# Tracked bomb disposal robot

## Who needs it
- Police bomb squads send it to suspect objects, so that nobody has to walk up to them.
- An integrator buys it, adds the control station and fits the robot into each squad's van.

## The product
- A remote-controlled tracked vehicle with an arm, a gripper and cameras.
- 40 a year.

## Getting there
- At least 4 km/h on the flat; slopes of 30°; kerbs of 150 mm.
- Passes a 600 mm gap, measured over everything that sticks out.
- Four hours' mission at a mean draw of 250 W.

## Handling the object
- Reaches at least 800 mm beyond the front of the vehicle.
- Lifts 5 kg at full reach over the front, and 25 kg close in.
- Takes objects up to 190 mm wide.
- Arm and gripper keep their hold if the power fails.
- The operator sees the gripper at work, and has an overview from at least 950 mm above ground.

## Transport
- At most 70 kg; two people lift it by hand.
- Stows in 1,100 x 600 x 650 mm. The overview camera may come off for this.

## Environment and safety
- Outdoors, -20 to 45 °C, IP54.
- A stop button on the robot halts every movement and applies the track brakes. Video stays live.

## Must mate with
- The squads' chargers: 29.4 V, 8 A, two-pole M16 plug.
- Their control cable, with a 12-pole M16 plug, for use where radio is banned.

## The maker
- A builder of special vehicles, with machining, sheet metal, welding, plastics and electronics in house, and regular suppliers of castings, forgings, mouldings, extrusions, gears and drives.

---

## The brief in newtons

The mass budget is 60.5 kg. The pieces add up to about 63.5 kg, an estimate still to be weighed, so I reckon with that.

- Slope: 63.5 × 9.81 × sin 30° = 311 N at the belts.
- Energy: 4 h × 250 W = 1,000 Wh.
- Arm: estimated masses are 6.2 kg (upper arm), 3 kg (forearm) and 3.5 kg (hand). At full reach the shoulder carries (5 × 1.35 + 3.5 × 1.19 + 3 × 0.90 + 6.2 × 0.38) × 9.81 = 157 N m.

## Four choices that shape the robot

| Question | Chosen | Dropped, and why |
|---|---|---|
| 150 mm kerb | Small front wheels on a frame that swings up 22° about the middle axle | Fixed wheels with their axle above the kerb: over 300 mm tall, against a deck at 201 mm, where the arm swings |
| Arm | Two links, 550 and 510 mm | One 900 mm boom: its wrist comes within 480 mm of the turret only √(900² − 480²) = 760 mm above the shoulder, so it lifts nothing heavy off the ground |
| Large joints | Planetary gearhead and single-start worm | Planetary alone: more efficient, but only a brake holds it without power |
| Wires across the turret | Slip ring | Cables through the shaft: 150° each way in about 0.12 m is 1,250°/m; torsion-rated cable takes about 360 |

## Tracks that lift their fronts

The belts are 60 mm wide and run at 180 mm from the middle. The rear wheel has 28 teeth at 20 mm pitch, so its radius at the cords is 89 mm. The slope asks 311 × 0.089 / 2 = 13.8 N m a side. Each 300 W gearmotor gives 17 rated and 30 peak. At 830°/s the robot does 1.29 m/s, or 4.6 km/h.

A self-locking actuator raises the front axle from 59 to 171 mm with a 50 mm stroke. Its lever about the middle axle shrinks from 151 to 94 mm, so 1,500 N still gives 141 N m at the top. The front axle slides in slots to tension the belts.

## Keeping it on its tracks

The battery lies 235 mm behind the turret's axis and the track motors 350 mm. About the front axle, 5 kg at full reach pulls with 5 × 9.81 × 1.02 = 50 N m; battery and track motors alone answer with 67. The rest of the hull balances the arm.

Sideways I estimate tipping at 135 N m. A strain gauge on the upper arm lets the computer stop at 105, which is 5 kg at 900 mm plus the arm's own weight.

## What each axis needs and gets

| Axis | Needs, N m | Drive | Rated / peak, N m |
|---|---|---|---|
| Turret | 78, full reach across a 30° slope | 70 W, 26:1, worm 50:1 | 60 / 100 |
| Shoulder | 157 | 150 W, 74:1, worm 50:1 | 180 / 250 |
| Elbow | 153, 25 kg under a level forearm | 150 W, 74:1, worm 40:1 | 155 / 215 |
| Wrist pitch | 19, 5 kg, hand level | 30 W, 83:1, worm 38:1 | 30 / 40 |
| Wrist roll | 10, 5 kg held 0.2 m off axis | 15 W, 913:1, spur 54:30 | 12 / 15 |
| Grip, both fingers | 39, 25 kg at a friction of 0.5 | 30 W, 83:1, worm 38:1 | 30 / 50 |

The worm's lead angle is atan(2/24) = 4.8°, so it locks itself at rest while its friction stays above 2/24 = 0.083. The price is a low efficiency. The ratings count on 0.40 at the shoulder, 180 / (9 × 50), on 0.43 at the elbow, 155 / (9 × 40), and on 0.46 at turret, wrist and grip; all are still to be tested.

A knock on the arm could break worm teeth, so the wheels of turret, shoulder, elbow and wrist each sit in a clutch with six greased bronze-on-steel faces. The shoulder's slips at 300 N m. The tangential tooth force is then 300 / 0.05 = 6 kN: 3.8 kN on the 6008 bearing and 2.2 kN on the 16006, before the arm's weight, against static ratings of about 11 and 7 kN. Whether the wheel's bronze teeth bear 6 kN, and how fast they wear, I have yet to work out; if they fall short, they need a larger module. The plain section of the 60 x 50 x 3 mm arm tube sees 28 MPa, and the edge of a cable hole about three times that, 84, against a yield of 240.

## A hand that stays parallel

Two parallelograms with 80 mm links open the pads from 0 to 210 mm. One worm drives both. With the links straight ahead each pad presses with 25 / 0.08 = 312 N. The force grows as the links swing out, to 1,800 N at full opening, too much to leave to the operator's care. So the grip's driver turns the motor's current limit down for wide objects itself, from the jaws' angle, and after a power cut closes only at the lowest limit until the motor's encoder has found that angle again.

## Pieces at 40 a year

I avoid moulds and dies, except for the belt; simple drilling jigs do.

| Pieces | Material | Process, and what it asks |
|---|---|---|
| Hull sides, pan, rim | Aluminium 5052-H32 | Laser, fold, weld: one thickness a piece |
| Deck, lift arms | 6061-T6 | Laser; seats, edges and threads are machined |
| Joint and roll housings, arm ends | 6061-T6 | Milled from the block: cutter radii inside |
| Joint covers, wheel hubs | 6061-T6 | Turned in two chuckings |
| Arm and mast tubes | 6061-T6 | Sawn and, where needed, drilled |
| Palm block, links, fingers | 7075-T6 | Milled: small sections, high pivot loads |
| Shafts, worms, roll sleeve | 42CrMo4 | Turned; worm threads hardened |
| Roll gears | 16MnCr5 | Hobbed, case-hardened, bore ground |
| Clutch plates, linings | C45, phosphor bronze | Laser; plates hardened and ground |
| Wheel discs, track guides | Acetal | Milled from plate |
| Belts | Rubber on an aramid band | Moulded |
| Pod, battery cradle, wrist shroud | PA12 | Powder printed; the pod's threads are inserts |
| Gaskets | EPDM sponge | Laser |

Throated worm wheels, motors, bearings, seals, encoders, slip rings, battery, radio and cameras are bought.

## Wires, supply and stop

Power and CAN enter the upper arm through a 14 mm conduit on the shoulder's axis, and cross the elbow in its shaft's 16 mm bore. The wrist's 14 mm bore takes the hand's leads. A second slip ring serves the endless roll. The camera cable runs outside the upper arm, with a loop at the shoulder.

The battery holds 25.2 V × 40 Ah = 1,008 Wh. The stop button opens the contactor that feeds all 24 V drives; its second contact drops the track brakes. The cameras run on the 12 V supply, which stays live. On that supply the side camera could still tilt after a stop, so its small tilt motor takes 24 V from the forearm's cable, which passes it at the elbow.

## Building and mending it

1. Weld and paint the hull; fit axles, track motors, lift frame, wheels and belts.
2. Build the worm joints of turret, elbow and wrist on the bench. The shoulder gets its worm and motor once its housing stands on the turret. Run in and set each clutch before its encoder ring and cover go on.
3. Fit the tray of electronics, then the deck with its turret drive; plug in the leads while the deck is held up.
4. Add arm, hand, mast, battery and hatch.

The battery lifts out by a strap. The wrist's drive slides out of the forearm with the hand's driver boards.

## Check against the brief

| Target | Verdict |
|---|---|
| 4 km/h | Met: 4.6 |
| 30° slope | To be tested: the drives have 3 N m a side in hand for belt losses, or 1.7 if larger battery, hull and drives bring the robot to 70 kg; grip and balance are open |
| 150 mm kerb | To be tested; axle rises to 171 mm |
| 600 mm gap | Met: 526 mm from antenna tip to the far handle |
| Four hours | 4.0 h on paper with a new, warm battery and no reserve; missed in frost and as the battery ages. It needs a larger pack, lagged and warm at the start, sized for an aged one on a mission at -20 °C. The bay is full, so the hull must grow at its tail; both take from the 6.5 kg left below 70 |
| Reach 800 mm | Met: 899 mm with the gripper wide open |
| 5 kg at full reach | Met on paper over the front, track fronts down; the worms' efficiency is to be tested |
| 25 kg close in | Missed so far: the grip is too weak. On paper the arm does it over the front, within 480 mm of the turret and with the hand straight down, but the elbow has only 2 N m to spare, and the grip needs more than its rated torque and a friction of 0.5. Even at its peak it drops 25 kg below a friction of 25 × 9.81 / (2 × 312) = 0.39, so motor and pads must be sized for wet pads, once their friction is measured; a stronger motor needs a wider roll hub, too. Each kilogram that this adds takes 9.81 × 0.51 = 5 N m more at the elbow, whose drive must be sized to match. Over the side the tipping limit stops it short of 480 mm. With the hand level, missed: 9 kg; 25 would take 76 N m at the wrist. I ask the buyer whether lifting with the hand down is enough |
| 190 mm objects | Met: 210 mm |
| Hold without power | Self-locking worms, and a brake on the roll; to be tested. If shaking loosens the grip's worm, its motor needs a brake too |
| Views | Met: palm camera; overview at 1,070 mm, for 950 asked |
| 70 kg, two people | Mass met by estimate with the present battery: 63.5 kg, 3 kg over my own budget. Open with the larger one, its longer hull and the stronger turret, grip and elbow, which together may add 6.5 kg at most. Balance on the two handles to be tested |
| Stowed size | To be tested; estimate 950 x 526 x 550 mm, mast off, which leaves 150 mm for the longer hull |
| -20 to 45 °C, IP54 | To be tested |
| Stop, live video | To be tested |
| Charger, control cable | Met in size, poles and current: M16 sockets in the deck, one with 2 poles for 10 A against the charger's 8, one with 12. Keying and pin layout must be matched to the squads' plugs |

Two limits stay open:
- Across a 30° slope the turret works above its rating at full reach, 78 N m against 60, so it needs a stronger drive.
- With the track fronts raised, the arm is held to 5 kg within 500 mm. I ask the buyer if that will do; more needs the middle axle further forward.

The nut that holds the hand on clamps a 27 mm steel sleeve. One of aluminium would shrink 27 × 40 × 0.000012 = 0.013 mm more than the steel hub from 20 to -20 °C, and give up preload. As hand and load hang on this nut, it also has thread lock.

The model below doesn't have the stronger turret, grip and elbow, the wider roll hub, the larger battery or the longer hull yet. I won't release it until these and the strength of the worm wheels' teeth are worked out; the wrist and the middle axle's place wait for the buyer's answers.

design.py (build123d, millimetres) builds the pieces and their assembly, and ends with product, the parts list, where each made piece names the folder of its shop programs. Its other words: bodies: what moves as one, the first standing still; joins: how the copies of a body hold; joints: a tree, each at 0 in the pose drawn; loops: pins that close a linkage; couples: gears, screws, belts and cables; rolls: how it runs on the floor; cables: drawn only; order: each copy with the way it comes from, and how far; show: about six seconds of the product at work; along: threaded on before the wire is fixed; yearly: how many are made in a year; spec: the ratings, loads, sizes and flows of such a product; drives: what moves each axis; tools: tool points with their payload. Part 1 of 7:

FILE: design.py
"""Tracked bomb disposal robot: lifting track fronts, five-axis arm, parallel gripper, camera mast."""

import math
from functools import cache
from typing import NamedTuple

from build123d import *


# ---------------------------------------------------------------- pose and links
TURRET_TURN = -7
SHOULDER_Z = 287
UPPER_ARM, UPPER_ARM_RISE = 550, 25
FOREARM, FOREARM_RISE = 510, -55
HAND_RISE = -12
JAW_ANGLE = 37

# ---------------------------------------------------------------- fits and threads
PLAY, SLIDE, DOWEL_PLAY, CUT_PLAY = 0.05, 0.02, 0.03, 0.3  # at turned spigots and running seats; round outer rings that are pushed in by hand; round dowels and in bonded hubs; in laser-cut holes
PRESS, PLASTIC_PRESS, JOURNAL = 0.02, 0.06, 0.01  # interference of outer rings in metal, of plastic bushes, and of inner rings that no screw clamps
LEAD_IN = 0.5
EDGE = 1.5  # chamfer round milled housings
EDGE_BREAK = 0.5  # on the cut edges of plates that a hand meets
RING_LEAD_IN, RING_LEAD_ANGLE = 0.9, 20  # ahead of a bore that an O-ring enters, to ISO 3601-2
PITCH = {2.5: 0.45, 3: 0.5, 4: 0.7, 5: 0.8, 6: 1, 8: 1.25, 10: 1.5}
CLEAR = {2.5: 2.9, 3: 3.4, 4: 4.5, 5: 5.5, 6: 6.6, 8: 9, 10: 11}
HEAD = {2.5: 4.5, 3: 5.5, 4: 7, 5: 8.5, 6: 10, 8: 13, 10: 16}
KEY = {2.5: 2, 3: 2.5, 4: 3, 5: 4, 6: 5, 8: 6, 10: 8}
KEYWAY_LENGTH, KEYWAY_RELIEF = {2: 9.5, 3: 17, 4: 20}, {2: 3.4, 3: 4.5, 4: 5.5}  # in blind bores, by the key's width

# ---------------------------------------------------------------- hull
HULL_HALF, SIDE_T, PAN_T, PAN_BEND = 134, 6, 4, 6
INSIDE_HALF = HULL_HALF - SIDE_T
FLOOR_Z = 45
RIM_Z, RIM_T, RIM_W = 192, 8, 20
NOSE_Y, NOSE_Z, NOSE_SLOPE = -184, 137, 45
DECK_Y, TAIL_Y = -100, 440
GASKET_T, SPONGE_T, DECK_T = 1.4, 2, 8  # the sponge gaskets are squeezed down to their spacers
DECK_SPACER, HATCH_SPACER = (5.3, 9, GASKET_T), (4.3, 7, GASKET_T)
DECK_Z = RIM_Z + GASKET_T + DECK_T
HULL_LINE = [(DECK_Y, RIM_Z), (NOSE_Y + RIM_Z - NOSE_Z, RIM_Z), (NOSE_Y, NOSE_Z), (NOSE_Y + NOSE_Z - FLOOR_Z, FLOOR_Z), (TAIL_Y, FLOOR_Z), (TAIL_Y, RIM_Z)]
DECK_SCREW_X = INSIDE_HALF - RIM_W / 2
DECK_SCREW_ROWS = (DECK_Y + RIM_W / 2, -30, 30, 90, 160, 235, 265, 345, TAIL_Y - PAN_T - RIM_W / 2)
DECK_HOLES = [(s * DECK_SCREW_X, y) for s in (-1, 1) for y in DECK_SCREW_ROWS] + [(x, y) for x in (-25, 25) for y in (DECK_SCREW_ROWS[0], DECK_SCREW_ROWS[-1])]
BATTERY, BATTERY_Y, BATTERY_CORNER = (170, 134, 122), 235, 8
BATTERY_PLUG, BATTERY_PLUG_AT, BATTERY_PLUG_Z = (22, 12, 18), (61, -55), 98  # in a notch under the hatch
CRADLE, CRADLE_LEDGE, CRADLE_PLAY = (194, 146, 17), 8, 0.5
CRADLE_HOLES = [(i * (CRADLE[0] / 2 - 4), BATTERY_Y + j * 40) for i in (-1, 1) for j in (-1, 1)]
HATCH_GAP, HATCH_RIM, HATCH_T, PAD = 4, 13, 3, (160, 66, 12)
HATCH_OPEN = (BATTERY[0] + 2 * HATCH_GAP, BATTERY[1] + 2 * HATCH_GAP)
HATCH_HOLES = [(i * (HATCH_OPEN[0] + HATCH_RIM) / 2, BATTERY_Y + j * (HATCH_OPEN[1] + HATCH_RIM) / 2) for i in (-1, 0, 1) for j in (-1, 0, 1) if i or j]
STOP_AT, SWITCH_AT, TETHER_AT, VENT_AT, CHARGER_AT = (62, 385), (0, 385), (-55, 385), (-27, 403), (27, 403)
MAST_PLUG_AT = (-96, 110)
COAX_AT, COAX_THREAD = (-96, 134), (9.5, 0.8)  # TNC bulkhead, 3/8-32 UNEF
RAIL, RAIL_X, RAIL_Y = 12, 102, (-68, 300)
TRAY_HALF, TRAY_Y, TRAY_T = 107.5, (-78, 308), 3
TRAY_Z = FLOOR_Z + PAN_T + RAIL + TRAY_T
TRAY_ROWS = (-60, 78, 160, 290)
COMPUTER, COMPUTER_AT = (76, 62, 28), (-48, -20)
RADIO, RADIO_AT = (66, 56, 22), (52, -46)
TRACK_CONTROLLER, TRACK_CONTROLLER_AT = (96, 54, 32), (-39, 118)
CONTACTOR, CONTACTOR_AT = (36, 40, 44), (62, 104)
FUSE, FUSE_AT = (56, 20, 24), (59, 148)  # at the hatch's edge
DIODE, DIODE_AT = (30, 13, 14), (-12, 153.5)
EAR, EAR_T = 6, 3
POWER_BOARD, POWER_BOARD_AT = (104, 74), (-42, 52)
POWER_HOLES = [(i * (POWER_BOARD[0] / 2 - 4), j * (POWER_BOARD[1] / 2 - 4)) for i in (-1, 1) for j in (-1, 1)]
DRIVER_BOARD, HULL_DRIVERS_AT = (76, 44), [(54, 8), (54, 56)]
DRIVER_HOLES = [(i * (DRIVER_BOARD[0] / 2 - 4), 0) for i in (-1, 1)]
DRIVER_PLUGS = {"in": (-28, 15), "out": (28, 15), "motor": (27, -15), "sensors": (-27, -16)}
HAND_BOARD = (56, 40)
HAND_BOARD_HOLES = [(i * (HAND_BOARD[0] / 2 - 4), 0) for i in (-1, 1)]
HAND_PLUGS = {"in": (-13, 15), "out": (13, 15), "motor": (18, -15), "sensors": (-19, -15)}
POWER_PLUGS = {"stop": (-13, 30), "key": (-27, 30), "tracks": (-41, 17), "battery": (5, 30), "coil": (21, 30), "rail": (42, 16), "hull": (35, -30), "arm": (17, -30), "shoulder": (-1, -30),
               "computer": (-19, -30), "lamps": (-36, -30)}
BOARD_T, BOARD_CORNER, BOARD_HOLE, STANDOFF, SHORT_STANDOFF, STANDOFF_D, INSERT = 1.6, 2, 3.2, 8, 6, 4.2, (3, 4, -6)
LAMP_X, LAMP_Z, LAMP_D, LAMP_LENGTH, LAMP_HOUSING_W, LAMP_FRONT = 105, 178, 24, 14, 46, -176
LAMP_SEAT, CLEVIS_SEAT, GLAND_SEAT, GLAND_X = 52, 52, 48, -54  # up the nose from its tip
HANDLE_D, HANDLE_BEND, HANDLE_X, HANDLE_Y, HANDLE_Z = 14, 21, 225, (75, 235), (164, 110)  # the grip hangs between the belt's runs, 80 mm from the hull
HANDLE_FLANGE, HANDLE_GRIP, HANDLE_WASHER = (40, 6), (22, 110), (8.4, 16, 1.6)

# ---------------------------------------------------------------- tracks (belt teeth T20)
TRACK_X, TRACK_W = 180, 60
BELT_PITCH, BELT_TEETH, BELT_BACK, TOOTH_H, CLEAT_H, GUIDE_RIB = 20, 90, 3, 5, 10, 10
WHEEL_TEETH, FRONT_TEETH = 28, 15
WHEEL_R, FRONT_R = (n * BELT_PITCH / (2 * math.pi) for n in (WHEEL_TEETH, FRONT_TEETH))  # at the belt's cords
CORD_Z = CLEAT_H + BELT_BACK / 2
AXLE_Z, FRONT_Z = CORD_Z + WHEEL_R, CORD_Z + FRONT_R
DRIVE_Y, MID_Y, FRONT_RUN = 350, -40, 289.1  # the front run makes the belt 90 teeth long
LIFT_ARM, LIFT_DROOP = math.hypot(FRONT_RUN, AXLE_Z - FRONT_Z), math.degrees(math.atan2(AXLE_Z - FRONT_Z, FRONT_RUN))
DISC_W, DISC_WEB, DISC_GAP, DISC_PILOT, DISC_CIRCLE, HUB_FLANGE = 20, 8, 12, 50, 68, 84
HUB_HALF = DISC_GAP / 2 + DISC_WEB
WHEEL_BEARING, FRONT_BEARING, DRIVE_SEAL = (20, 42, 12), (17, 35, 10), (25, 42, 7)
BEARING_GAP, DRIVE_GAP = 4, 2
DRIVE_SPIGOT_X = INSIDE_HALF + 3
DRIVE_BEARING_X = DRIVE_SPIGOT_X + 1  # the motor's spigot only centres it, so that its screws clamp the hull's side whatever the plate's thickness
DRIVE_CIRCLE, DRIVE_PILOT, STUB_CIRCLE, STUB_D = 66, 52, 46, 25
LIFT_X, LIFT_T, BAR_D, REAR_BAR, TENSION_TRAVEL, LIFT_NOSE = 136, 10, 20, 215, 5, 24
FRONT_BEARING_X = 12  # from the wheel's middle
AXLE_SPACER = (30, 22)  # across, at the lift arm and at the bearing's inner ring
FRONT_RIBS, FRONT_WINDOW, FRONT_WINDOW_R = 6, (11, 22), 26
ROD_PIN, CLEVIS_HEIGHT, CLEVIS_W, EYE_W, PIN_D = (273, 30), 30, 44, 16, 8
LIFT_RANGE = 22
CLEVIS_BACKING, CORDS, CORD_NOSE, END_GAP = (88, 36, 6), (56, 0.8), 1.2, 0.5
GUIDE_Y, GUIDE_TOP, GUIDE_W, GUIDE_SCREWS = (62, 248), 79, TRACK_X + TRACK_W / 2 - HULL_HALF, (105, 155, 205)
GUIDE_SOLE, GUIDE_GROOVE, GUIDE_POCKET, GUIDE_POCKET_Z, GUIDE_SCREW_Z = CORD_Z + BELT_BACK / 2 + TOOTH_H + 0.3, (13, 6), (44, 43), 52, 57


# ---------------------------------------------------------------- worm joints
class Worm(NamedTuple):
    """A worm along z, its motor toward +z."""
    module: float
    pitch_d: float
    thread: float  # half the length
    bearing: tuple  # bore, outside, width
    far: float  # to the shoulders
    near: float
    motor_face: float
    input: tuple  # shaft, key, depth of the bore
    screws: tuple  # of the motor's flange
    screw_m: int
    collar: tuple = ()  # diameter, length: at the shoulders, where the neck is too thin to back the bearings


class Joint(NamedTuple):
    """A worm joint: z is the axis, the output toward +z, the wheel at z = 0, the worm on the +y side."""
    worm: Worm
    teeth: int
    wheel_w: float
    web: float
    inner: float  # the clutch's pack, on each side of the web: inner plate, lining, pressure plate
    lining: float
    plate: float
    spacer: float
    clutch_d: float
    flutes: tuple  # diameter, circle
    spring: tuple  # outside, bore, thickness, height of one as fitted
    springs: int  # nested
    nut: tuple  # outside, height, pitch
    tab: tuple  # of the washer, to DIN 5406: width, distance from the axis
    z_ring: float  # the shaft's shoulder for the encoder's ring
    z_tail: float
    main: tuple
    seal: tuple
    tail: tuple
    flange: tuple  # outside, thickness
    bolts: tuple  # thread, circle
    dowel: tuple  # diameter, length
    bore: float
    magnet: tuple  # bore, outside
    drum_r: float
    half: float  # of the housing's thickness
    cover_t: float

    centre = property(lambda j: (j.worm.module * j.teeth + j.worm.pitch_d) / 2)
    room_r = property(lambda j: j.worm.module * (j.teeth + 2) / 2 + 1)
    recess_d = property(lambda j: j.clutch_d + 1.5)
    groove_d = property(lambda j: 2 * (j.room_r - 0.78 * ORING_CORD))
    z_lining = property(lambda j: j.web / 2 + j.inner)
    z_plate = property(lambda j: j.z_lining + j.lining + j.plate)
    z_main = property(lambda j: j.z_plate + j.spacer)
    z_face = property(lambda j: j.z_main + j.main[2] + j.seal[2] + 0.5)
    z_flange = property(lambda j: j.z_face + 1)
    z_nut = property(lambda j: -j.z_plate - j.spring[3] - (j.springs - 1) * j.spring[2] - TAB_WASHER_T)
    z_thread = property(lambda j: j.z_nut + 2.5)
    z_floor = property(lambda j: j.z_ring - MAGNET_T - AIR_GAP - READ_HEAD[2])
    z_cover = property(lambda j: -j.half - j.cover_t)
    z_boss = property(lambda j: j.z_tail - j.tail[2] - TAIL_LIP)
    boss_d = property(lambda j: j.tail[1] + 8)
    z_duct = property(lambda j: (j.z_boss + j.z_cover - CAP_ROOM[1]) / 2)
    head_r = property(lambda j: j.magnet[1] / 2)
    slot = property(lambda j: (j.tab[0] + 0.2, j.tab[1] - 0.3))


SPACER_T, TAB_WASHER_T, MAGNET_T, AIR_GAP, READ_HEAD, BACKLASH, PRESSURE_ANGLE = 1, 1.25, 1.5, 0.5, (12, 16, 2.5), 0.2, 20
SHIM_T, TAIL_LIP = 0.5, 1.5
BIG_WORM = Worm(2, 24, 16, (17, 35, 10), 30, 39, 52, (10, 3, 20), tuple((x, y) for x in (-20.5, 20.5) for y in (-20.5, 20.5)), 4, collar=(19.5, 3))
WRIST_WORM = Worm(1.5, 18, 10, (10, 22, 6), 16, 93, 108, (6, 2, 12), tuple((x, y) for x in (-9.7, 9.7) for y in (-9.7, 9.7)), 2.5)
GRIP_WORM = Worm(1.5, 18, 10, (10, 22, 6), 19, 24, 39, (6, 2, 12), ((-14.5, 0), (14.5, 0)), 3)
WORM_SHIM = (15, 21, 1)  # DIN 988, under the wrist worm's far bearing
CARRIER = (4, 2)  # a gearhead's planet carrier and output bearings are drawn as a collar on its shaft, so much larger and so thick
# The overload clutches have six faces of bronze on hardened, ground steel, in the joints' grease. Each is run in and set against its worm and braked motor, with a socket on the open nut:
# turret 130, shoulder 300, elbow 230, wrist 50 N m. At a friction of 0.1 that takes 7, 16, 16 and 4.7 kN (7 MPa at most); the springs have the travel for 0.08.
# They are pressed 1 to 1.3 mm, so that 0.1 mm of bedding-in costs under a tenth of the setting. To reset one, the cover, the shim and the encoder's ring slide off by hand.
# Each shaft runs in two deep-groove bearings (the turret's in its slewing ring and one); a laminated shim is peeled until the cover closes on them with 0 to 0.05 of preload.
LARGE = Joint(BIG_WORM, teeth=50, wheel_w=16, web=6, inner=2, lining=1.5, plate=4, spacer=2, clutch_d=80, flutes=(11, 44), spring=(80, 41, 3, 4.1), springs=2, nut=(58, 9, 1.5), tab=(6, 17.5), z_ring=-29, z_tail=-31,
              main=(40, 68, 15), seal=(45, 60, 7), tail=(30, 55, 9), flange=(76, 8), bolts=(6, 62), dowel=(8, 16), bore=20, magnet=(56, 70), drum_r=61, half=25, cover_t=15)
MEDIUM = Joint(BIG_WORM, teeth=40, wheel_w=16, web=6, inner=2, lining=1.5, plate=3, spacer=1, clutch_d=62, flutes=(11, 36.5), spring=(60, 30.5, 2.5, 3), springs=2, nut=(45, 7, 1.5), tab=(5, 12.5), z_ring=-24, z_tail=-26,
               main=(30, 55, 13), seal=(35, 47, 5), tail=(25, 47, 12), flange=(64, 8), bolts=(5, 50), dowel=(6, 14), bore=16, magnet=(48, 62), drum_r=52, half=25, cover_t=11)
SMALL = Joint(WRIST_WORM, teeth=38, wheel_w=12, web=3, inner=1, lining=1, plate=2, spacer=1.5, clutch_d=44, flutes=(7, 28), spring=(44, 25.5, 1.75, 2.25), springs=1, nut=(38, 5, 1), tab=(5, 10.5), z_ring=-15, z_tail=-17,
              main=(25, 42, 9), seal=(30, 37, 4), tail=(20, 32, 7), flange=(46, 6), bolts=(4, 35), dowel=(5, 12), bore=14, magnet=(37, 49), drum_r=52, half=15, cover_t=8)
SLEW = LARGE._replace(spring=(80, 41, 3, 4.3), springs=1, bore=25)
LUG_ANGLES, FLUTE_ANGLES, DOWEL_ANGLES = range(0, 360, 45), range(45, 360, 90), (120, 300)
BARREL_END, COVER_SPIGOT, ORING_CORD = 46, 5, 1.5
BOLT_ANGLES, COVER_ANGLES, CAP_ANGLES = range(30, 360, 60), (30, 150, 210, 270, 330), (30, 150, 210, 330)
CAP_T, CAP_CHAMFER, CAP_CIRCLE, CAP_ROOM = 7, 6, 80, (72, 5)

# ---------------------------------------------------------------- turret
SLEW_RING, SLEW_CIRCLES, SLEW_SINK, TURRET_PILOT = (55, 120, 15), (65, 105), 3, 90  # crossed roller ring RU85
SLEW_ANGLES = [22.5 + 45 * k for k in range(8)]
TURRET_WHEEL_Z = DECK_Z - DECK_T - LARGE.half
SLEW_Z = DECK_Z - SLEW_SINK
PLATE_Z, PLATE_T, TURRET_FLANGE_T = SLEW_Z + SLEW_RING[2] + 1, 11, 6
PLATE_TOP = PLATE_Z + PLATE_T
CAPSULE, CAPSULE_FLANGE, CAPSULE_CIRCLE, CAPSULE_RECESS = (24.8, 86), (44.5, 3), 35, (45, 8)  # the slip ring in the turret's shaft: diameter, length
CORE_D, CORE_FLATS, CORE_OUT, CORE_IN, CORE_LEAD_CIRCLE = 18, 14, 7, 10, 8
CAPSULE_Z = SLEW_Z + SLEW_RING[2] + TURRET_FLANGE_T - CAPSULE_RECESS[1] + CAPSULE_FLANGE[1]
CORE_END_Z = CAPSULE_Z - CAPSULE[1] - CORE_OUT
STAY_D, STAY_T, STAY_FLOOR, STAY_EAR, STAY_PILOT_PLAY, STAY_PLAY = 70, 5, 3, 7, 0.4, 1
PLATE_X, PLATE_HALF = (-104, 92), 80
FOOT_SCREWS, FOOT_T = (70, 14), 14
POD_X, POD_HALF, POD_TOP, POD_WALL, POD_EAR, POD_TOE = (-102, -42), 52, 360, 3, 60, 17
POD_MID = sum(POD_X) / 2
POD_FRAME, POD_OPENING, POD_BOSS, CONDUIT, V_RING_W = 9, (82, 118), (9, 6), (14, 20), 6
INSERT_DEPTH = 7  # the inserts' holes are blind, so that no water follows the screws in
POD_BOARDS = [(0, 33), (0, 92)]  # across, up
DRIVE_CAMERA, DRIVE_CAMERA_AT = (32, 26, 20), (-8, -65)
TOE_WALL, TOE_SLEEVE, CAMERA_SLEEVE, TOE_CABLE_X, CAMERA_LEAD_X, TOE_CABLE_Z = 2.5, (5, 7, 4), (3, 5, 4), 5.8, -3.5, 6.5

# ---------------------------------------------------------------- arm
UPPER_TUBE, UPPER_OFFSET, UPPER_NECK, UPPER_SPIGOT = (60, 50, 3, 3), 10, 62, 56  # deep, wide, wall, corner
FORE_TUBE, FORE_OFFSET, FORE_NECK, FORE_SPIGOT, FOREARM_X = (60, 30, 2, 4), 22, 52, 56, 50
SEAM, SEAM_AT, SEAM_ARC, SEAM_SAW = (1, 0.5), 15, (165, 295), 40  # the seams across the forearm's ends and round the elbow's drum are grooves in one-piece housings
TUBE_PLAY, TUBE_SCREW_SPREAD, TUBE_SCREW_ROWS, ROOT_R = 0.25, 17, (12, 44), 45  # epoxy fills the play, and takes up the tolerance of the drawn tubes
ARM_MOTOR = (42, 68), (42, 84)  # gearhead and motor at shoulder and elbow
SHOULDER_X = UPPER_TUBE[1] / 2 + LARGE.z_flange
HUB_OUT = FOREARM_X + 21
ARM_PLUG_AT, HARNESS_EXIT_AT, MOTOR_EXIT_AT = (420, -12), (420, 16), 280
LOAD_SENSOR, LOAD_SENSOR_AT, LOAD_LEAD_AT = (50, 24, 7), 185, 167
WRIST_TUBE_SCREWS, WRIST_CABLE, WRIST_TUBE_PLAY = [(x, 18) for x in (62, 79, 96)], (39.5, 3), 0.15  # the wrist's spigot comes out for service: its screws draw the tube's walls onto it
DRIVER_RAIL, DRIVER_RAIL_Y, DRIVER_RAIL_END, DRIVER_RAIL_TAB, DRIVER_RAIL_BEND = (14, 2), 17.5, 116, 24, 3
FORE_BOARD_AT, FORE_BOARD_STEP = 148, 60
STALK_D, STALK_END, STALK_BORE, STALK_CIRCLE, SIDE_CAMERA = 50, 86, 38, 44, (52, 56, 17)
TILT_FLANGE, TILT_BODY, STALK_ENTRY_X, CAMERA_DIP = 4, 16, 58, 42
CLIP_T, CLIP_REACH, CLIP_EYE, CLIP_W, ARM_CLIP_AT, SHOULDER_CLIP_AT, SHOULDER_CLIP_LEAN = 1.5, 9, (5, 8), 9, 190, (33, 77), 35
PLATE_CLIP_X, PLATE_CLIP_Y, POD_SLEEVE = (-36, 6), PLATE_HALF - 6, (5, 8, 6)  # they hold the shoulder motor's cable

# ---------------------------------------------------------------- hand: z forward from the wrist's axis, y up
HAND_X, HAND_HALF, CAN_R, BUMP_R = (-31, 49), 31, 18, 19.5
BRACKET_Z, ROLL_Z, CASE_Z, CASE_END, PALM_Z = 36.5, 44.5, 89, 116, 126
CHEEK_X, CAN_END = -11.5, 26
CAN_TAIL = (26, -16)  # diameter and end; the motor and its brake reach on behind the can
ROLL_GEARHEAD, ROLL_MOTOR, ROLL_OUTPUT, ROLL_PILOT = 32, (22, 50), (10, 3), 18
ROLL_TEETH, PINION_TEETH, ROLL_MODULE, GEAR_W, SPUR_BACKLASH = 54, 30, 1, 10, 0.08
CAN_Y = ROLL_MODULE * (ROLL_TEETH + PINION_TEETH) / 2
ROLL_REAR, ROLL_FRONT, ROLL_SEAL, ROLL_NUT, ROLL_BORE = (35, 47, 7), (35, 55, 10), (40, 47, 4), (42, 7, 1), 28
ROLL_RING, ROLL_RING_Z = (31, 44), ROLL_Z + READ_HEAD[2] + AIR_GAP + MAGNET_T
SLIP_SPACER, SLIP_FLANGE_T, ROTOR_D, ROTOR_DRIVER, HUB_NOTCH, HAND_PLUG = (3.2, 5, 6), 3, 8, (4.2, 30.4, 3), (4.4, 4), (18, 6, 7)
STATOR_Z = (7.5, BRACKET_Z - SLIP_SPACER[2])
HUB_TAIL_Z, ROTOR_END = STATOR_Z[1] + 1, STATOR_Z[1] + 5
ROLL_REAR_Z = ROLL_RING_Z + END_GAP + ROLL_NUT[1]
ROLL_FRONT_Z = CASE_END - ROLL_SEAL[2] - 0.5 - ROLL_FRONT[2]
ROLL_GEAR_Z = ROLL_FRONT_Z - SPACER_T - GEAR_W
ROLL_SCREWS = [(x, y) for x in (-25, 25) for y in (-25, 25)]
ROLL_DOWELS, BRACKET_DOWELS, ROLL_MOTOR_CIRCLE, COVER_SCREWS = [(35, -21), (35, 21)], [(37, -20), (37, 20)], 26, [(17, -19), (17, 19)]
PALM_SCREWS = [(x, y) for x in (-24, 24) for y in (-7, 7)]  # on a 50 mm circle
PALM_HALF, PALM_PLATE_T, PALM_FRONT = 13, 5, 196
PALM_TOP = PALM_HALF + PALM_PLATE_T
GRIP_FLANGE, GRIP_RECESS, GRIP_LEAD_Y = (40, 4), 5.15, 14.8  # the motor's flange shuts the roll hub, over an O-ring
GRIP_MOTOR = (22, 28), (21.6, 48)
GRIP_MOTOR_END = PALM_Z - GRIP_FLANGE[1] - GRIP_MOTOR[0][1] - GRIP_MOTOR[1][1]
PIVOT_X, PIVOT_Z, OUTER_PIVOT, LINK, PIVOT_D, BUSH = SMALL.centre, 165, (-12, 21), 80, 6, (6, 8, 25.7)
PLATE_SCREWS = [(s * x, z) for s in (-1, 1) for x, z in ((15, 130), (13, 191))]
LINK_HALF, SECTOR_W, SECTOR_TEETH, SECTOR_AT, SECTOR_DOWEL, DOWEL_R = PALM_HALF - 0.2, 10, 15, -120, (4, 24), 8.5
SECTOR_HUB, SECTOR_GROOVE, SECTOR_SEAL_Z = (26, 16.2), (24, 1.8), 6.7  # diameter and width
BLOCK_HALF, BLOCK_FLANGE, SHELL_R, SHELL_WALL, SHELL_H, SHELL_PLAY, SHELL_END, SHELL_LUG, SHELL_SCREWS = 17.5, (30, 7), 32.2, 1.3, 7.8, 0.4, 33, 2, (6, 10.6)
FINGER_TIP, FINGER_CREASE, FINGER_FACE, FINGER_SLOT, TIP_HALF, JAW_PAD_T = 82, 48, -8, 8, 8, 3
FINGER_STUD, FINGER_STUD_WAIST = (9, 9), 7  # the heads of the fingers' pivots
JAW_SHUT, JAW_OPEN = math.degrees(math.asin((JAW_PAD_T - FINGER_FACE - PIVOT_X) / LINK)), 80
CAMERA_Z, CAMERA_HALF, CAMERA_TOP, LENS_Y, HAND_LAMP = (136, 182), 27.5, 56, 37, (18.5, 41)
CAMERA_SCREWS, LID_SCREWS, CAMERA_CABLE_Z = [(-12, 176), (12, 176)], [(-23.3, 40.5), (23.3, 40.5)], 142

# ---------------------------------------------------------------- mast
MAST_AT, FOOT_TOP, SOCKET_H, SOCKET_NECK, SOCKET_D, SOCKET_DEPTH = (-146, 250), 254, 120, 40, 47, 80
LOWER_MAST, UPPER_MAST, COLLAR_Z, COLLAR_D, HEAD_Z, MAST_LAP, KNOB_M = (36, 1.5), (30, 1.5), 630, 43, 990, 90, 5
SLIDER_D, SLIDER_DEPTH, SLIDER_FLOOR, SLIDER_GROOVE, SLIDER_CORD = 32.6, 70, 10, 29.6, 2
ANTENNA_Z, ANTENNA_LEAN = 240, 55
LAMP_SLEEVE, MAST_SLEEVE, STALK_SLEEVE, LEAD_SLEEVE, WRIST_SLEEVE = (4, 7, 4), (6, 9, 5), (9, 12, 7), (2, 3.4, 7), (9, 11, 8)  # rubber, round cables: bore, outside, length
HAND_SLEEVE = (2, 3.4, 4)
PAN_Z, TILT_Z = 22, 80  # above the mast's end

ADD, CUT, KEEP = Mode.ADD, Mode.SUBTRACT, Mode.INTERSECT
UP, DOWN, RIGHT, LEFT, BACK, FRONT = (0, 0, 1), (0, 0, -1), (1, 0, 0), (-1, 0, 0), (0, 1, 0), (0, -1, 0)
ACROSS = Plane.YZ  # sketches in (y, z), extruded along x
PLAN = Plane.ZX  # sketches in (z, x), extruded along y


# ================================================================ sketches and features
def polar(r, angle):
    return r * math.cos(math.radians(angle)), r * math.sin(math.radians(angle))


def outline(*corners):
    """A face through corners (x, y); a third number rounds that corner."""
    points, ends = [Vector(c[:2]) for c in corners], []
    for k, (corner, p) in enumerate(zip(corners, points)):
        a, b = (points[k - 1] - p).normalized(), (points[(k + 1) % len(points)] - p).normalized()
        r, half = corner[2] if len(corner) > 2 else 0, math.radians(a.get_angle(b)) / 2
        ends.append((p + a * r / math.tan(half), p + (a + b).normalized() * (r / math.sin(half) - r), p + b * r / math.tan(half)))
    return closed(ends)


def band(*circles):
    """The face inside a band drawn counter-clockwise round circles (x, y, r); one with a negative radius presses it in."""
    turns = [math.degrees(math.atan2(b[1] - a[1], b[0] - a[0]) - math.acos((a[2] - b[2]) / math.dist(a[:2], b[:2]))) for a, b in zip(circles, circles[1:] + circles[:1])]
    wraps = [(turns[k - 1], round(turns[k] - turns[k - 1], 6) % (360 if c[2] >= 0 else -360)) for k, c in enumerate(circles)]
    return closed([[Vector(x, y) + polar(r, start + wrap * f) for f in (0, 0.5, 1)] for (x, y, r), (start, wrap) in zip(circles, wraps)])


def closed(arcs):
    """The face inside arcs (start, middle, end) and the lines between them."""
    edges = []
    for arc, after in zip(arcs, arcs[1:] + arcs[:1]):
        if (arc[2] - arc[0]).length > 1e-5:
            edges.append(Edge.make_three_point_arc(*arc))
        if (after[0] - arc[2]).length > 1e-5:
            edges.append(Edge.make_line(arc[2], after[0]))
    face = Face(Wire(edges))
    return face if face.normal_at().Z > 0 else -face


def rect(x0, x1, y0, y1, r=0):
    return outline((x0, y0, r), (x1, y0, r), (x1, y1, r), (x0, y1, r))


def centred(size, r=0, at=(0, 0), more=0):
    return rect(at[0] - size[0] / 2 - more, at[0] + size[0] / 2 + more, at[1] - size[1] / 2 - more, at[1] + size[1] / 2 + more, r)


def disc(d, at=(0, 0)):
    return Face(Wire.make_circle(d / 2, Plane((*at, 0))))


def blended(r, first, *others):
    """The faces as one, with the inside corners rounded for the cutter."""
    face = first.fuse(*others).clean().face()
    hollow = [v for v in face.outer_wire().vertices() if sum(face.is_inside(Vector(v) + polar(0.05, a + 1)) for a in range(0, 360, 10)) > 19]
    return face.fillet_2d(r, hollow) if hollow else face


def prism(faces, z0, z1, on=Plane.XY, mode=ADD):
    """Extrudes a face, or several, from z0 to z1 above the plane."""
    extrude([on.offset(z0).location * f for f in (faces if isinstance(faces, list) else [faces])], amount=z1 - z0, dir=on.z_dir, mode=mode)


def turned(*corners, on=Plane.XY, mode=ADD):
    """Revolves corners (diameter, z) about the plane's normal; a third number chamfers that corner."""
    points, section = [Vector(c[0] / 2, 0, c[1]) for c in corners], []
    for k, (corner, p) in enumerate(zip(corners, points)):
        section += [p + (q - p).normalized() * corner[2] for q in (points[k - 1], points[(k + 1) % len(points)])] if len(corner) > 2 else [p]
    revolve(on.location * Face(Wire.make_polygon(section)), Axis(on.origin, on.z_dir), mode=mode)


def bored(*steps, on=Plane.XY, start=0):
    """A stepped bore from z = start: (diameter, z of its floor) for each step, with a lead-in at the mouth."""
    way, (d, _) = math.copysign(1, steps[0][1] - start), steps[0]
    corners, z = [(0, start), (d + 2 * LEAD_IN, start)], start + way * LEAD_IN
    for d, floor in steps:
        corners, z = corners + [(d, z), (d, floor)], floor
    turned(*corners, (0, z), on=on, mode=CUT)


def ring_lead_in(d, z):
    """Corners (diameter, z) of the cone that squeezes an O-ring into a bore, from its mouth at z upward."""
    return (d + 2 * RING_LEAD_IN * math.tan(math.radians(RING_LEAD_ANGLE)), z), (d, z + RING_LEAD_IN)


def chamfer_faces(part, size, axis=Axis.Z, ends=(0, -1)):
    """Chamfers the outline of the outermost faces along the axis."""
    chamfer([e for k in ends for e in part.faces().sort_by(axis)[k].outer_wire().edges()], size)


def seats(points, z=0, out=UP):
    """Places for screws: the head bears at the point, and looks out along the way given."""
    return [Plane((*p, z)[:3], z_dir=out).location for p in points]


def circle_of(d, angles):
    return [polar(d / 2, a) for a in angles]


def sunk(places, depth):
    return [p * Pos(0, 0, -depth) for p in places]


def placed(frame, places):
    return [frame * p for p in places]


def drilled(places, d, depth):
    with Locations(*places):
        Cylinder(d / 2, depth, align=(Align.CENTER, Align.CENTER, Align.MAX), mode=CUT)


def tapped(places, m, depth):
    """Blind threads, drilled three pitches deeper."""
    drilled(places, m, depth)
    drilled(places, m - PITCH[m], depth + 3 * PITCH[m])


def counterbored(places, m, grip, height):
    drilled(places, CLEAR[m], grip)
    drilled(sunk(places, -height), HEAD[m] + (0.5 if m < 4 else 1), height)


def countersunk(places, m, grip):
    """For ISO 10642 heads."""
    drilled(places, CLEAR[m], grip)
    with Locations(*places):
        Cone(m / 2, 1.12 * m, 0.62 * m, align=(Align.CENTER, Align.CENTER, Align.MAX), mode=CUT)


def keyway(d, key, z0, z1):
    """In a hub, toward +x, to DIN 6885."""
    prism(rect(0, keyway_to(d, key), -key / 2, key / 2), z0, z1, mode=CUT)


def blind_keyway(d, key, mouth, way):
    """It runs out into a cross hole, where the slotting tool drops its chip."""
    end = mouth + way * KEYWAY_LENGTH[key]
    keyway(d, key, *sorted((mouth, end)))
    drilled(seats([(2 * d, 0, end)], out=RIGHT), KEYWAY_RELIEF[key], 2 * d)


def keyway_to(d, key):
    return d / 2 + {2: 1, 3: 1.4, 4: 1.8, 6: 2.8}[key]


def gear_outline(module, teeth, backlash, shift=0, pressure=PRESSURE_ANGLE, tip=0):
    """Involute teeth, the first on +x; shift: how far the cutter stands back."""
    r, pressure = module * teeth / 2, math.radians(pressure)
    base, root, tip = r * math.cos(pressure), r + shift - 1.25 * module, tip or r + module
    involute = lambda a: math.tan(a) - a
    half = lambda x: math.degrees((math.pi * module - backlash + 4 * shift * math.tan(pressure)) / (4 * r) + involute(pressure) - involute(math.acos(min(base / x, 1))))
    flank = lambda at, way: [Vector(polar(x, at + way * half(x))) for x in (root, (root + tip) / 2, tip)[::-way]]
    return closed([flank(360 * k / teeth, way) for k in range(teeth) for way in (-1, 1)])


def wheel_d(worm, teeth):
    """Over the horns of the throat."""
    return worm.module * (teeth + 2.5)


def throat_at(worm, z):
    """Shift and pressure angle of a wheel's teeth, that far from its middle. The hob is a little larger than the worm, so that the edges don't bear."""
    r = worm.pitch_d / 2 + worm.module / 4
    cosine = math.sqrt(1 - (z / r) ** 2)
    return r * (1 - cosine), math.degrees(math.atan(math.tan(math.radians(PRESSURE_ANGLE)) * cosine))


def throated_teeth(worm, teeth, width):
    """Right-handed teeth that wrap round the worm and bear on it along a line, from z = -width / 2 to width / 2."""
    heights = [width * k / 6 for k in range(-3, 4)]
    twists = [math.degrees(math.atan(2 * z / worm.pitch_d)) / teeth for z in heights]
    with BuildPart() as wheel:
        loft([Pos(0, 0, z) * Rot(0, 0, twist) * gear_outline(worm.module, teeth, 2 * BACKLASH, *throat_at(worm, z), wheel_d(worm, teeth) / 2) for z, twist in zip(heights, twists)])
        Torus((worm.module * teeth + worm.pitch_d) / 2, worm.pitch_d / 2 - worm.module, rotation=(0, 0, 180 / teeth), mode=CUT)
    return wheel.part


# ================================================================ frames
def frame(origin, x, z):
    return Plane(origin, x_dir=x, z_dir=z).location


def axle(side, y, z):
    """z runs outward along an axle from the robot's middle; y is up."""
    return frame((0, y, z), (0, side, 0), (side, 0, 0))


def worm_frame(j, side=1):
    return frame((0, j.centre, 0), FRONT, (side, 0, 0))


def nose_seat(x, up):
    """On the nose's slope: y runs up it, z out of it."""
    y, z = polar(up, NOSE_SLOPE)
    return Pos(x, NOSE_Y + y, NOSE_Z + z) * Rot(NOSE_SLOPE, 0, 0)


FLIP = Rot(180, 0, 0)
DRIVE_L, DRIVE_R = (axle(s, DRIVE_Y, AXLE_Z) for s in (-1, 1))
MID_L, MID_R = (axle(s, MID_Y, AXLE_Z) for s in (-1, 1))
FRONT_L, FRONT_R_AXLE = (axle(s, MID_Y - FRONT_RUN, FRONT_Z) for s in (-1, 1))
MID_TURN = Rot(0, 0, 180 / WHEEL_TEETH)  # the middle wheels stand half a tooth from the driving ones
LIFT = MID_L * Rot(0, 0, -LIFT_DROOP)
CLEVIS = nose_seat(0, CLEVIS_SEAT)
HULL_PIN, LIFT_PIN = (CLEVIS * Pos(0, 0, CLEVIS_HEIGHT)).position, (LIFT * Pos(*ROD_PIN)).position
ACTUATOR = frame(HULL_PIN, RIGHT, LIFT_PIN - HULL_PIN)
ACTUATOR_LENGTH = (LIFT_PIN - HULL_PIN).length
ACTUATOR_STROKE = ACTUATOR_LENGTH - ((LIFT * Rot(0, 0, LIFT_RANGE) * Pos(*ROD_PIN)).position - HULL_PIN).length

TURRET = Rot(0, 0, TURRET_TURN)
TOP = TURRET * Pos(0, 0, PLATE_TOP)
TURRET_DRIVE = Pos(0, 0, TURRET_WHEEL_Z) * Rot(0, 0, 90)
TURRET_OUT = Pos(0, 0, TURRET_WHEEL_Z) * TURRET
CAPSULE_TOP, STAY = TURRET * Pos(0, 0, CAPSULE_Z), TURRET_DRIVE * Pos(0, 0, LARGE.z_cover)
SHOULDER_FOOT = frame((SHOULDER_X, 0, SHOULDER_Z), FRONT, LEFT)
SHOULDER = TURRET * SHOULDER_FOOT
SHOULDER_OUT = SHOULDER * Rot(0, 0, UPPER_ARM_RISE)
UPPER = SHOULDER_OUT * Pos(0, 0, SHOULDER_X)  # x toward the elbow, y up, z to the left
ELBOW = UPPER * Pos(UPPER_ARM, 0, 0) * Rot(0, 0, 180)
FORE = UPPER * Pos(UPPER_ARM, 0, 0) * Rot(0, 0, FOREARM_RISE - UPPER_ARM_RISE)
WRIST = FORE * Pos(FOREARM, 0, FOREARM_X) * Rot(0, 180, 0)
WRIST_OUT = WRIST * Rot(0, 0, FOREARM_RISE - HAND_RISE)
HAND = WRIST_OUT * frame((0, 0, FOREARM_X), UP, LEFT)
TURRET_WORM, SHOULDER_WORM = TURRET_DRIVE * worm_frame(LARGE), SHOULDER * worm_frame(LARGE, -1)
ELBOW_WORM, PITCH_WORM = ELBOW * worm_frame(MEDIUM), WRIST * worm_frame(SMALL)
GRIP_SEAT = frame((0, 0, PIVOT_Z), RIGHT, DOWN)
GRIP = HAND * GRIP_SEAT
JAW_R, JAW_L = (HAND * Rot(0, 0, turn) * frame((PIVOT_X, 0, PIVOT_Z), UP, BACK) for turn in (0, 180))  # x forward, y outward
FINGER_R, FINGER_L = (jaw * Pos(*polar(LINK, JAW_ANGLE)) for jaw in (JAW_R, JAW_L))
SWING = Rot(0, 0, JAW_ANGLE)
QUARTER_TOOTH = 90 / SMALL.teeth  # turning a sector over moves its teeth by half a pitch, for the worm's other side
MAST = Pos(*MAST_AT, 0)


# ================================================================ hull
def side_seats(points):
    """On the outside of a hull side, in its own coordinates: (y, z) of the robot, and the thickness."""
    return seats(points, SIDE_T)


def about(at, points):
    return [(at[0] + x, at[1] + y) for x, y in points]


def ears(size, at=(0, 0)):
    return about(at, [(s * (size[0] / 2 + EAR), 0) for s in (-1, 1)])


DRIVE_HOLES, STUB_HOLES = circle_of(DRIVE_CIRCLE, range(45, 360, 90)), circle_of(STUB_CIRCLE, range(45, 360, 90))
GUIDE_HOLES = [(y, GUIDE_SCREW_Z) for y in GUIDE_SCREWS]
HANDLE_HOLES = [(y, HANDLE_Z[0]) for y in HANDLE_Y]
CLEVIS_HOLES = [(x, y) for x in (-30, 30) for y in (-8, 8)]
LAMP_HOLES = [(-16, 0), (16, 0)]
LAMP_SEATS = [nose_seat(s * LAMP_X, LAMP_SEAT) for s in (-1, 1)]
MAST_FOOT_HOLES = [p for p in DECK_HOLES if p[0] < 0 and abs(p[1] - MAST_AT[1]) < 20]
TRAY_HOLES = [(s * RAIL_X, y) for s in (-1, 1) for y in TRAY_ROWS]
MODULE_HOLES = [*ears(COMPUTER, COMPUTER_AT), *ears(RADIO, RADIO_AT), *ears(TRACK_CONTROLLER, TRACK_CONTROLLER_AT), *ears(CONTACTOR, CONTACTOR_AT), *ears(FUSE, FUSE_AT), *ears(DIODE, DIODE_AT)]
TRAY_POSTS = [*about(POWER_BOARD_AT, POWER_HOLES), *[p for at in HULL_DRIVERS_AT for p in about(at, DRIVER_HOLES)]]


def hull_corners(inset):
    """The hull's side view, from the deck's front edge round nose and floor to the tail, that far inside the skin."""
    points = [Vector(p) for p in HULL_LINE]
    inward = [Vector(0, 0, 1).cross((b - a).normalized()) for a, b in zip(points, points[1:])]
    moved = [p + (a + b) * inset / (1 + a.dot(b)) for p, a, b in zip(points, inward[:1] + inward, inward + inward[-1:])]
    return [(p.X, p.Y, PAN_BEND + PAN_T - inset if 0 < k < len(moved) - 1 else 0) for k, p in enumerate(moved)]


@cache
def make_hull_side():
    with BuildPart() as side:
        prism(outline(*hull_corners(0)[1:]), 0, SIDE_T)
        chamfer_faces(side, EDGE_BREAK)
        drilled(side_seats([(DRIVE_Y, AXLE_Z)]), DRIVE_PILOT, SIDE_T)
        drilled(side_seats([(MID_Y, AXLE_Z)]), STUB_D, SIDE_T)
        drilled(side_seats(about((DRIVE_Y, AXLE_Z), DRIVE_HOLES)), CLEAR[5], SIDE_T)
        drilled(side_seats(about((MID_Y, AXLE_Z), STUB_HOLES)), 5, SIDE_T)
        drilled(side_seats(HANDLE_HOLES), CLEAR[8], SIDE_T)
        drilled(side_seats(GUIDE_HOLES), 6, SIDE_T)
    return side.part


@cache
def make_belly_pan():
    with BuildPart() as pan:
        prism(outline(*hull_corners(0), *hull_corners(PAN_T)[::-1]), -INSIDE_HALF, INSIDE_HALF, ACROSS)
        drilled(placed(CLEVIS, seats(CLEVIS_HOLES)), CLEAR[5], PAN_T)
        drilled([lamp * p for lamp in LAMP_SEATS for p in seats(LAMP_HOLES)], CLEAR[4], PAN_T)
        drilled(LAMP_SEATS, LAMP_SLEEVE[1], PAN_T)
        drilled([nose_seat(GLAND_X, GLAND_SEAT)], 12, PAN_T)
    return pan.part


@cache
def make_clevis_backing():
    """Welded inside the nose, where the actuator pushes."""
    with BuildPart() as backing:
        prism(centred(CLEVIS_BACKING, 4), 0, CLEVIS_BACKING[2])
        drilled(seats(CLEVIS_HOLES, CLEVIS_BACKING[2]), 5, CLEVIS_BACKING[2])
    return backing.part


def rim_opening():
    return rect(RIM_W - INSIDE_HALF, INSIDE_HALF - RIM_W, DECK_Y + RIM_W, TAIL_Y - PAN_T - RIM_W, 4)


@cache
def make_hull_rim():
    with BuildPart() as rim:
        prism(rect(-INSIDE_HALF, INSIDE_HALF, DECK_Y, TAIL_Y - PAN_T), 0, RIM_T)
        prism(rim_opening(), 0, RIM_T, mode=CUT)
        drilled(seats(DECK_HOLES, RIM_T), 5, RIM_T)
    return rim.part


@cache
def make_tray_rail():
    with BuildPart() as rail:
        prism(rect(-RAIL / 2, RAIL / 2, *RAIL_Y), 0, RAIL)
        drilled(seats([(0, y) for y in TRAY_ROWS], RAIL), 4, RAIL)
    return rail.part


@cache
def make_deck_gasket():
    with BuildPart() as gasket:
        prism(rect(-HULL_HALF, HULL_HALF, DECK_Y, TAIL_Y, 6), 0, SPONGE_T)
        prism(rim_opening(), 0, SPONGE_T, mode=CUT)
        drilled(seats(DECK_HOLES, SPONGE_T), DECK_SPACER[1], SPONGE_T)
    return gasket.part

@cache
def make_deck():
    with BuildPart() as deck:
        prism(rect(-HULL_HALF, HULL_HALF, DECK_Y, TAIL_Y, 6), 0, DECK_T)
        prism(centred(HATCH_OPEN, 6, (0, BATTERY_Y)), 0, DECK_T, mode=CUT)
        chamfer(deck.faces().sort_by(Axis.Z)[-1].edges(), EDGE_BREAK)
        bored((SLEW_RING[1], DECK_T - SLEW_SINK), (TURRET_PILOT, 0), start=DECK_T)
        drilled(seats(circle_of(SLEW_CIRCLES[1], SLEW_ANGLES) + DECK_HOLES, DECK_T), CLEAR[5], DECK_T)
        drilled(seats(HATCH_HOLES, DECK_T), 4, DECK_T)
        drilled(seats([STOP_AT, SWITCH_AT], DECK_T), 22.3, DECK_T)  # IEC 60947-5-1 mounting hole
        drilled(seats([TETHER_AT, MAST_PLUG_AT, CHARGER_AT], DECK_T), 16, DECK_T)
        drilled(seats([COAX_AT], DECK_T), COAX_THREAD[0] + CUT_PLAY, DECK_T)
        drilled(seats([VENT_AT], DECK_T), 12, DECK_T)
    return deck.part


@cache
def make_hatch():
    with BuildPart() as hatch:
        prism(centred(HATCH_OPEN, 7, (0, BATTERY_Y), HATCH_RIM), 0, HATCH_T)
        chamfer_faces(hatch, EDGE_BREAK, ends=(-1,))
        drilled(seats(HATCH_HOLES, HATCH_T), CLEAR[4], HATCH_T)
    return hatch.part


@cache
def make_hatch_gasket():
    with BuildPart() as gasket:
        prism(centred(HATCH_OPEN, 7, (0, BATTERY_Y), HATCH_RIM), 0, SPONGE_T)
        prism(centred(HATCH_OPEN, 6, (0, BATTERY_Y)), 0, SPONGE_T, mode=CUT)
        drilled(seats(HATCH_HOLES, SPONGE_T), HATCH_SPACER[1], SPONGE_T)
    return gasket.part


@cache
def make_battery_pad():
    with BuildPart() as pad:
        prism(centred(PAD, 10), -PAD[2], 0)
    return pad.part


@cache
def make_battery_cradle():
    """Its funnel leads the pack home from wherever the hatch's opening lets it down."""
    seat = centred(BATTERY, BATTERY_CORNER + CRADLE_PLAY, (0, BATTERY_Y), CRADLE_PLAY)
    with BuildPart() as cradle:
        prism(centred(CRADLE, 5, (0, BATTERY_Y)), 0, CRADLE[2])
        prism(seat, CRADLE_LEDGE, CRADLE[2], mode=CUT)
        prism(centred(BATTERY, BATTERY_CORNER, (0, BATTERY_Y), -CRADLE_LEDGE), 0, CRADLE_LEDGE, mode=CUT)
        chamfer(cradle.faces().sort_by(Axis.Z)[-1].inner_wires()[0].edges(), HATCH_GAP)
        drilled(seats(CRADLE_HOLES, CRADLE[2]), CLEAR[3], CRADLE[2])
    return cradle.part


@cache
def make_tray():
    with BuildPart() as tray:
        prism(rect(-TRAY_HALF, TRAY_HALF, *TRAY_Y, 5), -TRAY_T, 0)
        drilled(seats(TRAY_HOLES), CLEAR[4], TRAY_T)
        drilled(seats(MODULE_HOLES + CRADLE_HOLES), 3, TRAY_T)
        drilled(seats(TRAY_POSTS), STANDOFF_D, TRAY_T)
    return tray.part


@cache
def make_lamp_housing():
    slope = lambda y: (y, NOSE_Z + y - NOSE_Y)
    seat = nose_seat(0, LAMP_SEAT) * FLIP
    with BuildPart() as housing:
        prism(outline(slope(LAMP_FRONT), slope(-133), (-146, 201, 4), (LAMP_FRONT, 201, 8)), -LAMP_HOUSING_W / 2, LAMP_HOUSING_W / 2, ACROSS)
        chamfer_faces(housing, 1, Axis.X)
        bored((LAMP_D + 0.1, -LAMP_LENGTH), (16, -LAMP_LENGTH - 9), on=Plane((0, LAMP_FRONT, LAMP_Z), z_dir=FRONT))
        tapped(placed(seat, seats(LAMP_HOLES)), 4, 9.5)
        drilled([seat], 6.5, 12)
    return housing.part


@cache
def make_handle():
    (y0, y1), (z0, z1) = HANDLE_Y, HANDLE_Z
    corners = [(HULL_HALF, y0, z0), (HANDLE_X, y0, z0), (HANDLE_X, y0, z1), (HANDLE_X, y1, z1), (HANDLE_X, y1, z0), (HULL_HALF, y1, z0)]
    with BuildPart() as handle:
        with BuildLine():
            FilletPolyline(*corners, radius=HANDLE_BEND)
        with BuildSketch(Plane(corners[0], z_dir=RIGHT)):
            Circle(HANDLE_D / 2)
        sweep()
        tapped(seats([corners[0], corners[-1]], out=LEFT), 8, 20)
    return handle.part


@cache
def make_handle_flange():
    with BuildPart() as flange:
        prism(disc(HANDLE_FLANGE[0]), 0, HANDLE_FLANGE[1])
        drilled(seats([(0, 0)], HANDLE_FLANGE[1]), HANDLE_D + 0.2, HANDLE_FLANGE[1])
    return flange.part


@cache
def make_clevis():
    half = CLEVIS_W / 2
    with BuildPart() as clevis:
        prism(centred((76, 28), 4), 0, 6)
        prism(outline((-11, 6), (11, 6), (11, CLEVIS_HEIGHT + 11, 11), (-11, CLEVIS_HEIGHT + 11, 11)), -half, half, ACROSS)
        prism(centred((EYE_W + 0.4, 40)), 12, CLEVIS_HEIGHT + 11, mode=CUT)
        drilled(seats(CLEVIS_HOLES, 6), CLEAR[5], 6)
        drilled(seats([(half, 0, CLEVIS_HEIGHT)], out=RIGHT), PIN_D, half)
        drilled(seats([(-half, 0, CLEVIS_HEIGHT)], out=LEFT), 6, half)
    return clevis.part


# ================================================================ tracks
def belt_line(more):
    """The face inside the belt's cords, grown by that much."""
    return band((DRIVE_Y, AXLE_Z, WHEEL_R + more), (MID_Y, AXLE_Z, WHEEL_R + more), (MID_Y - FRONT_RUN, FRONT_Z, FRONT_R + more))


def belt_places(shift=0):
    """One at each tooth, or that share of a pitch further on, from under the driving wheel: x along the belt, y inward."""
    cords = belt_line(0).outer_wire()
    start = cords.param_at_point((DRIVE_Y, CORD_Z, 0))
    spots = [(start + (k + shift) / BELT_TEETH) % 1 for k in range(BELT_TEETH)]
    way = math.copysign(1, cords.tangent_at(start).X)
    return [frame(cords.position_at(u), cords.tangent_at(u) * way, UP) for u in spots]


@cache
def track_cords():
    """The endless aramid band that carries the belt's pull."""
    with BuildPart() as cords:
        prism(belt_line(CORDS[1] / 2).cut(belt_line(-CORDS[1] / 2)).face(), -CORDS[0] / 2, CORDS[0] / 2)
    return cords.part


@cache
def make_track():
    with BuildPart() as track:
        add(belt())
        add(track_cords(), mode=CUT)
    return track.part


@cache
def belt():
    """A guide lug stands on each tooth, so that the belt bends freely between them. The grooves there are left by the mould's noses, over which the cords are stretched."""
    # It is cured in its running outline, not on a round mandrel
    back, places = BELT_BACK / 2, belt_places()
    tooth = outline((-5.1, 0), (5.1, 0), (5.1, back), (3.2, back + TOOTH_H, 2.2), (-3.2, back + TOOTH_H, 2.2), (-5.1, back))
    lug = outline((-7, 1), (7, 1), (4, back + GUIDE_RIB), (-4, back + GUIDE_RIB))
    cleat = outline((-8, 0), (-5.5, -CORD_Z, 2), (5.5, -CORD_Z, 2), (8, 0))
    with BuildSketch() as noses:
        add([p * rect(-CORD_NOSE / 2, CORD_NOSE / 2, 0, BELT_BACK) for p in belt_places(0.5)])
        add(belt_line(-CORDS[1] / 2), mode=KEEP)
    with BuildSketch() as section:
        add(belt_line(back))
        add(belt_line(-back), mode=CUT)
        add([p * tooth for p in places] + [p * cleat for p in places[::2]])
        add(noses.sketch, mode=CUT)
    with BuildPart() as track:
        prism(section.face(), -TRACK_W / 2, TRACK_W / 2)
        prism([p * lug for p in places], -GUIDE_RIB / 2, GUIDE_RIB / 2)
    return track.part


DISC_HOLES = circle_of(DISC_CIRCLE, [22.5 + 90 * k for k in range(4)])
HUB_HOLES = circle_of(DISC_CIRCLE, [22.5 + 45 * k for k in range(8)])
DISC_SEATS = seats(DISC_HOLES, HUB_HALF)


@cache
def make_wheel_disc():
    r = WHEEL_R - BELT_BACK / 2 - 0.03
    gap = outline((r + 2, -6.5), (r + 2, 6.5), (r - 5.8, 3.9, 3.2), (r - 5.8, -3.9, 3.2))
    window = outline((45, -14, 5), (70, -24.5, 5), (75, 0, 60), (70, 24.5, 5), (45, 14, 5))
    with BuildPart() as wheel:
        turned((DISC_PILOT, 0), (2 * r, 0), (2 * r, DISC_W), (HUB_FLANGE, DISC_W), (HUB_FLANGE, DISC_WEB), (DISC_PILOT, DISC_WEB))
        prism([Rot(0, 0, 360 * k / WHEEL_TEETH) * gap for k in range(WHEEL_TEETH)], 0, DISC_W, mode=CUT)
        prism([Rot(0, 0, 45 * k) * window for k in range(8)], 0, DISC_W, mode=CUT)
        drilled(seats(DISC_HOLES, DISC_WEB), CLEAR[5], DISC_WEB)
    return wheel.part


def hub_outside():
    pilot, flange = DISC_PILOT - 2 * PLAY, DISC_GAP / 2
    return [(pilot, -HUB_HALF, LEAD_IN), (pilot, -flange), (HUB_FLANGE, -flange, LEAD_IN), (HUB_FLANGE, flange, LEAD_IN), (pilot, flange), (pilot, HUB_HALF, LEAD_IN)]


def two_seats(seat, z, shoulder, end):
    """The bore of a hub with a bearing seat from z outward at each end, from +end to -end."""
    return [(seat, end, LEAD_IN), (seat, z), (shoulder, z), (shoulder, -z), (seat, -z), (seat, -end, LEAD_IN)]
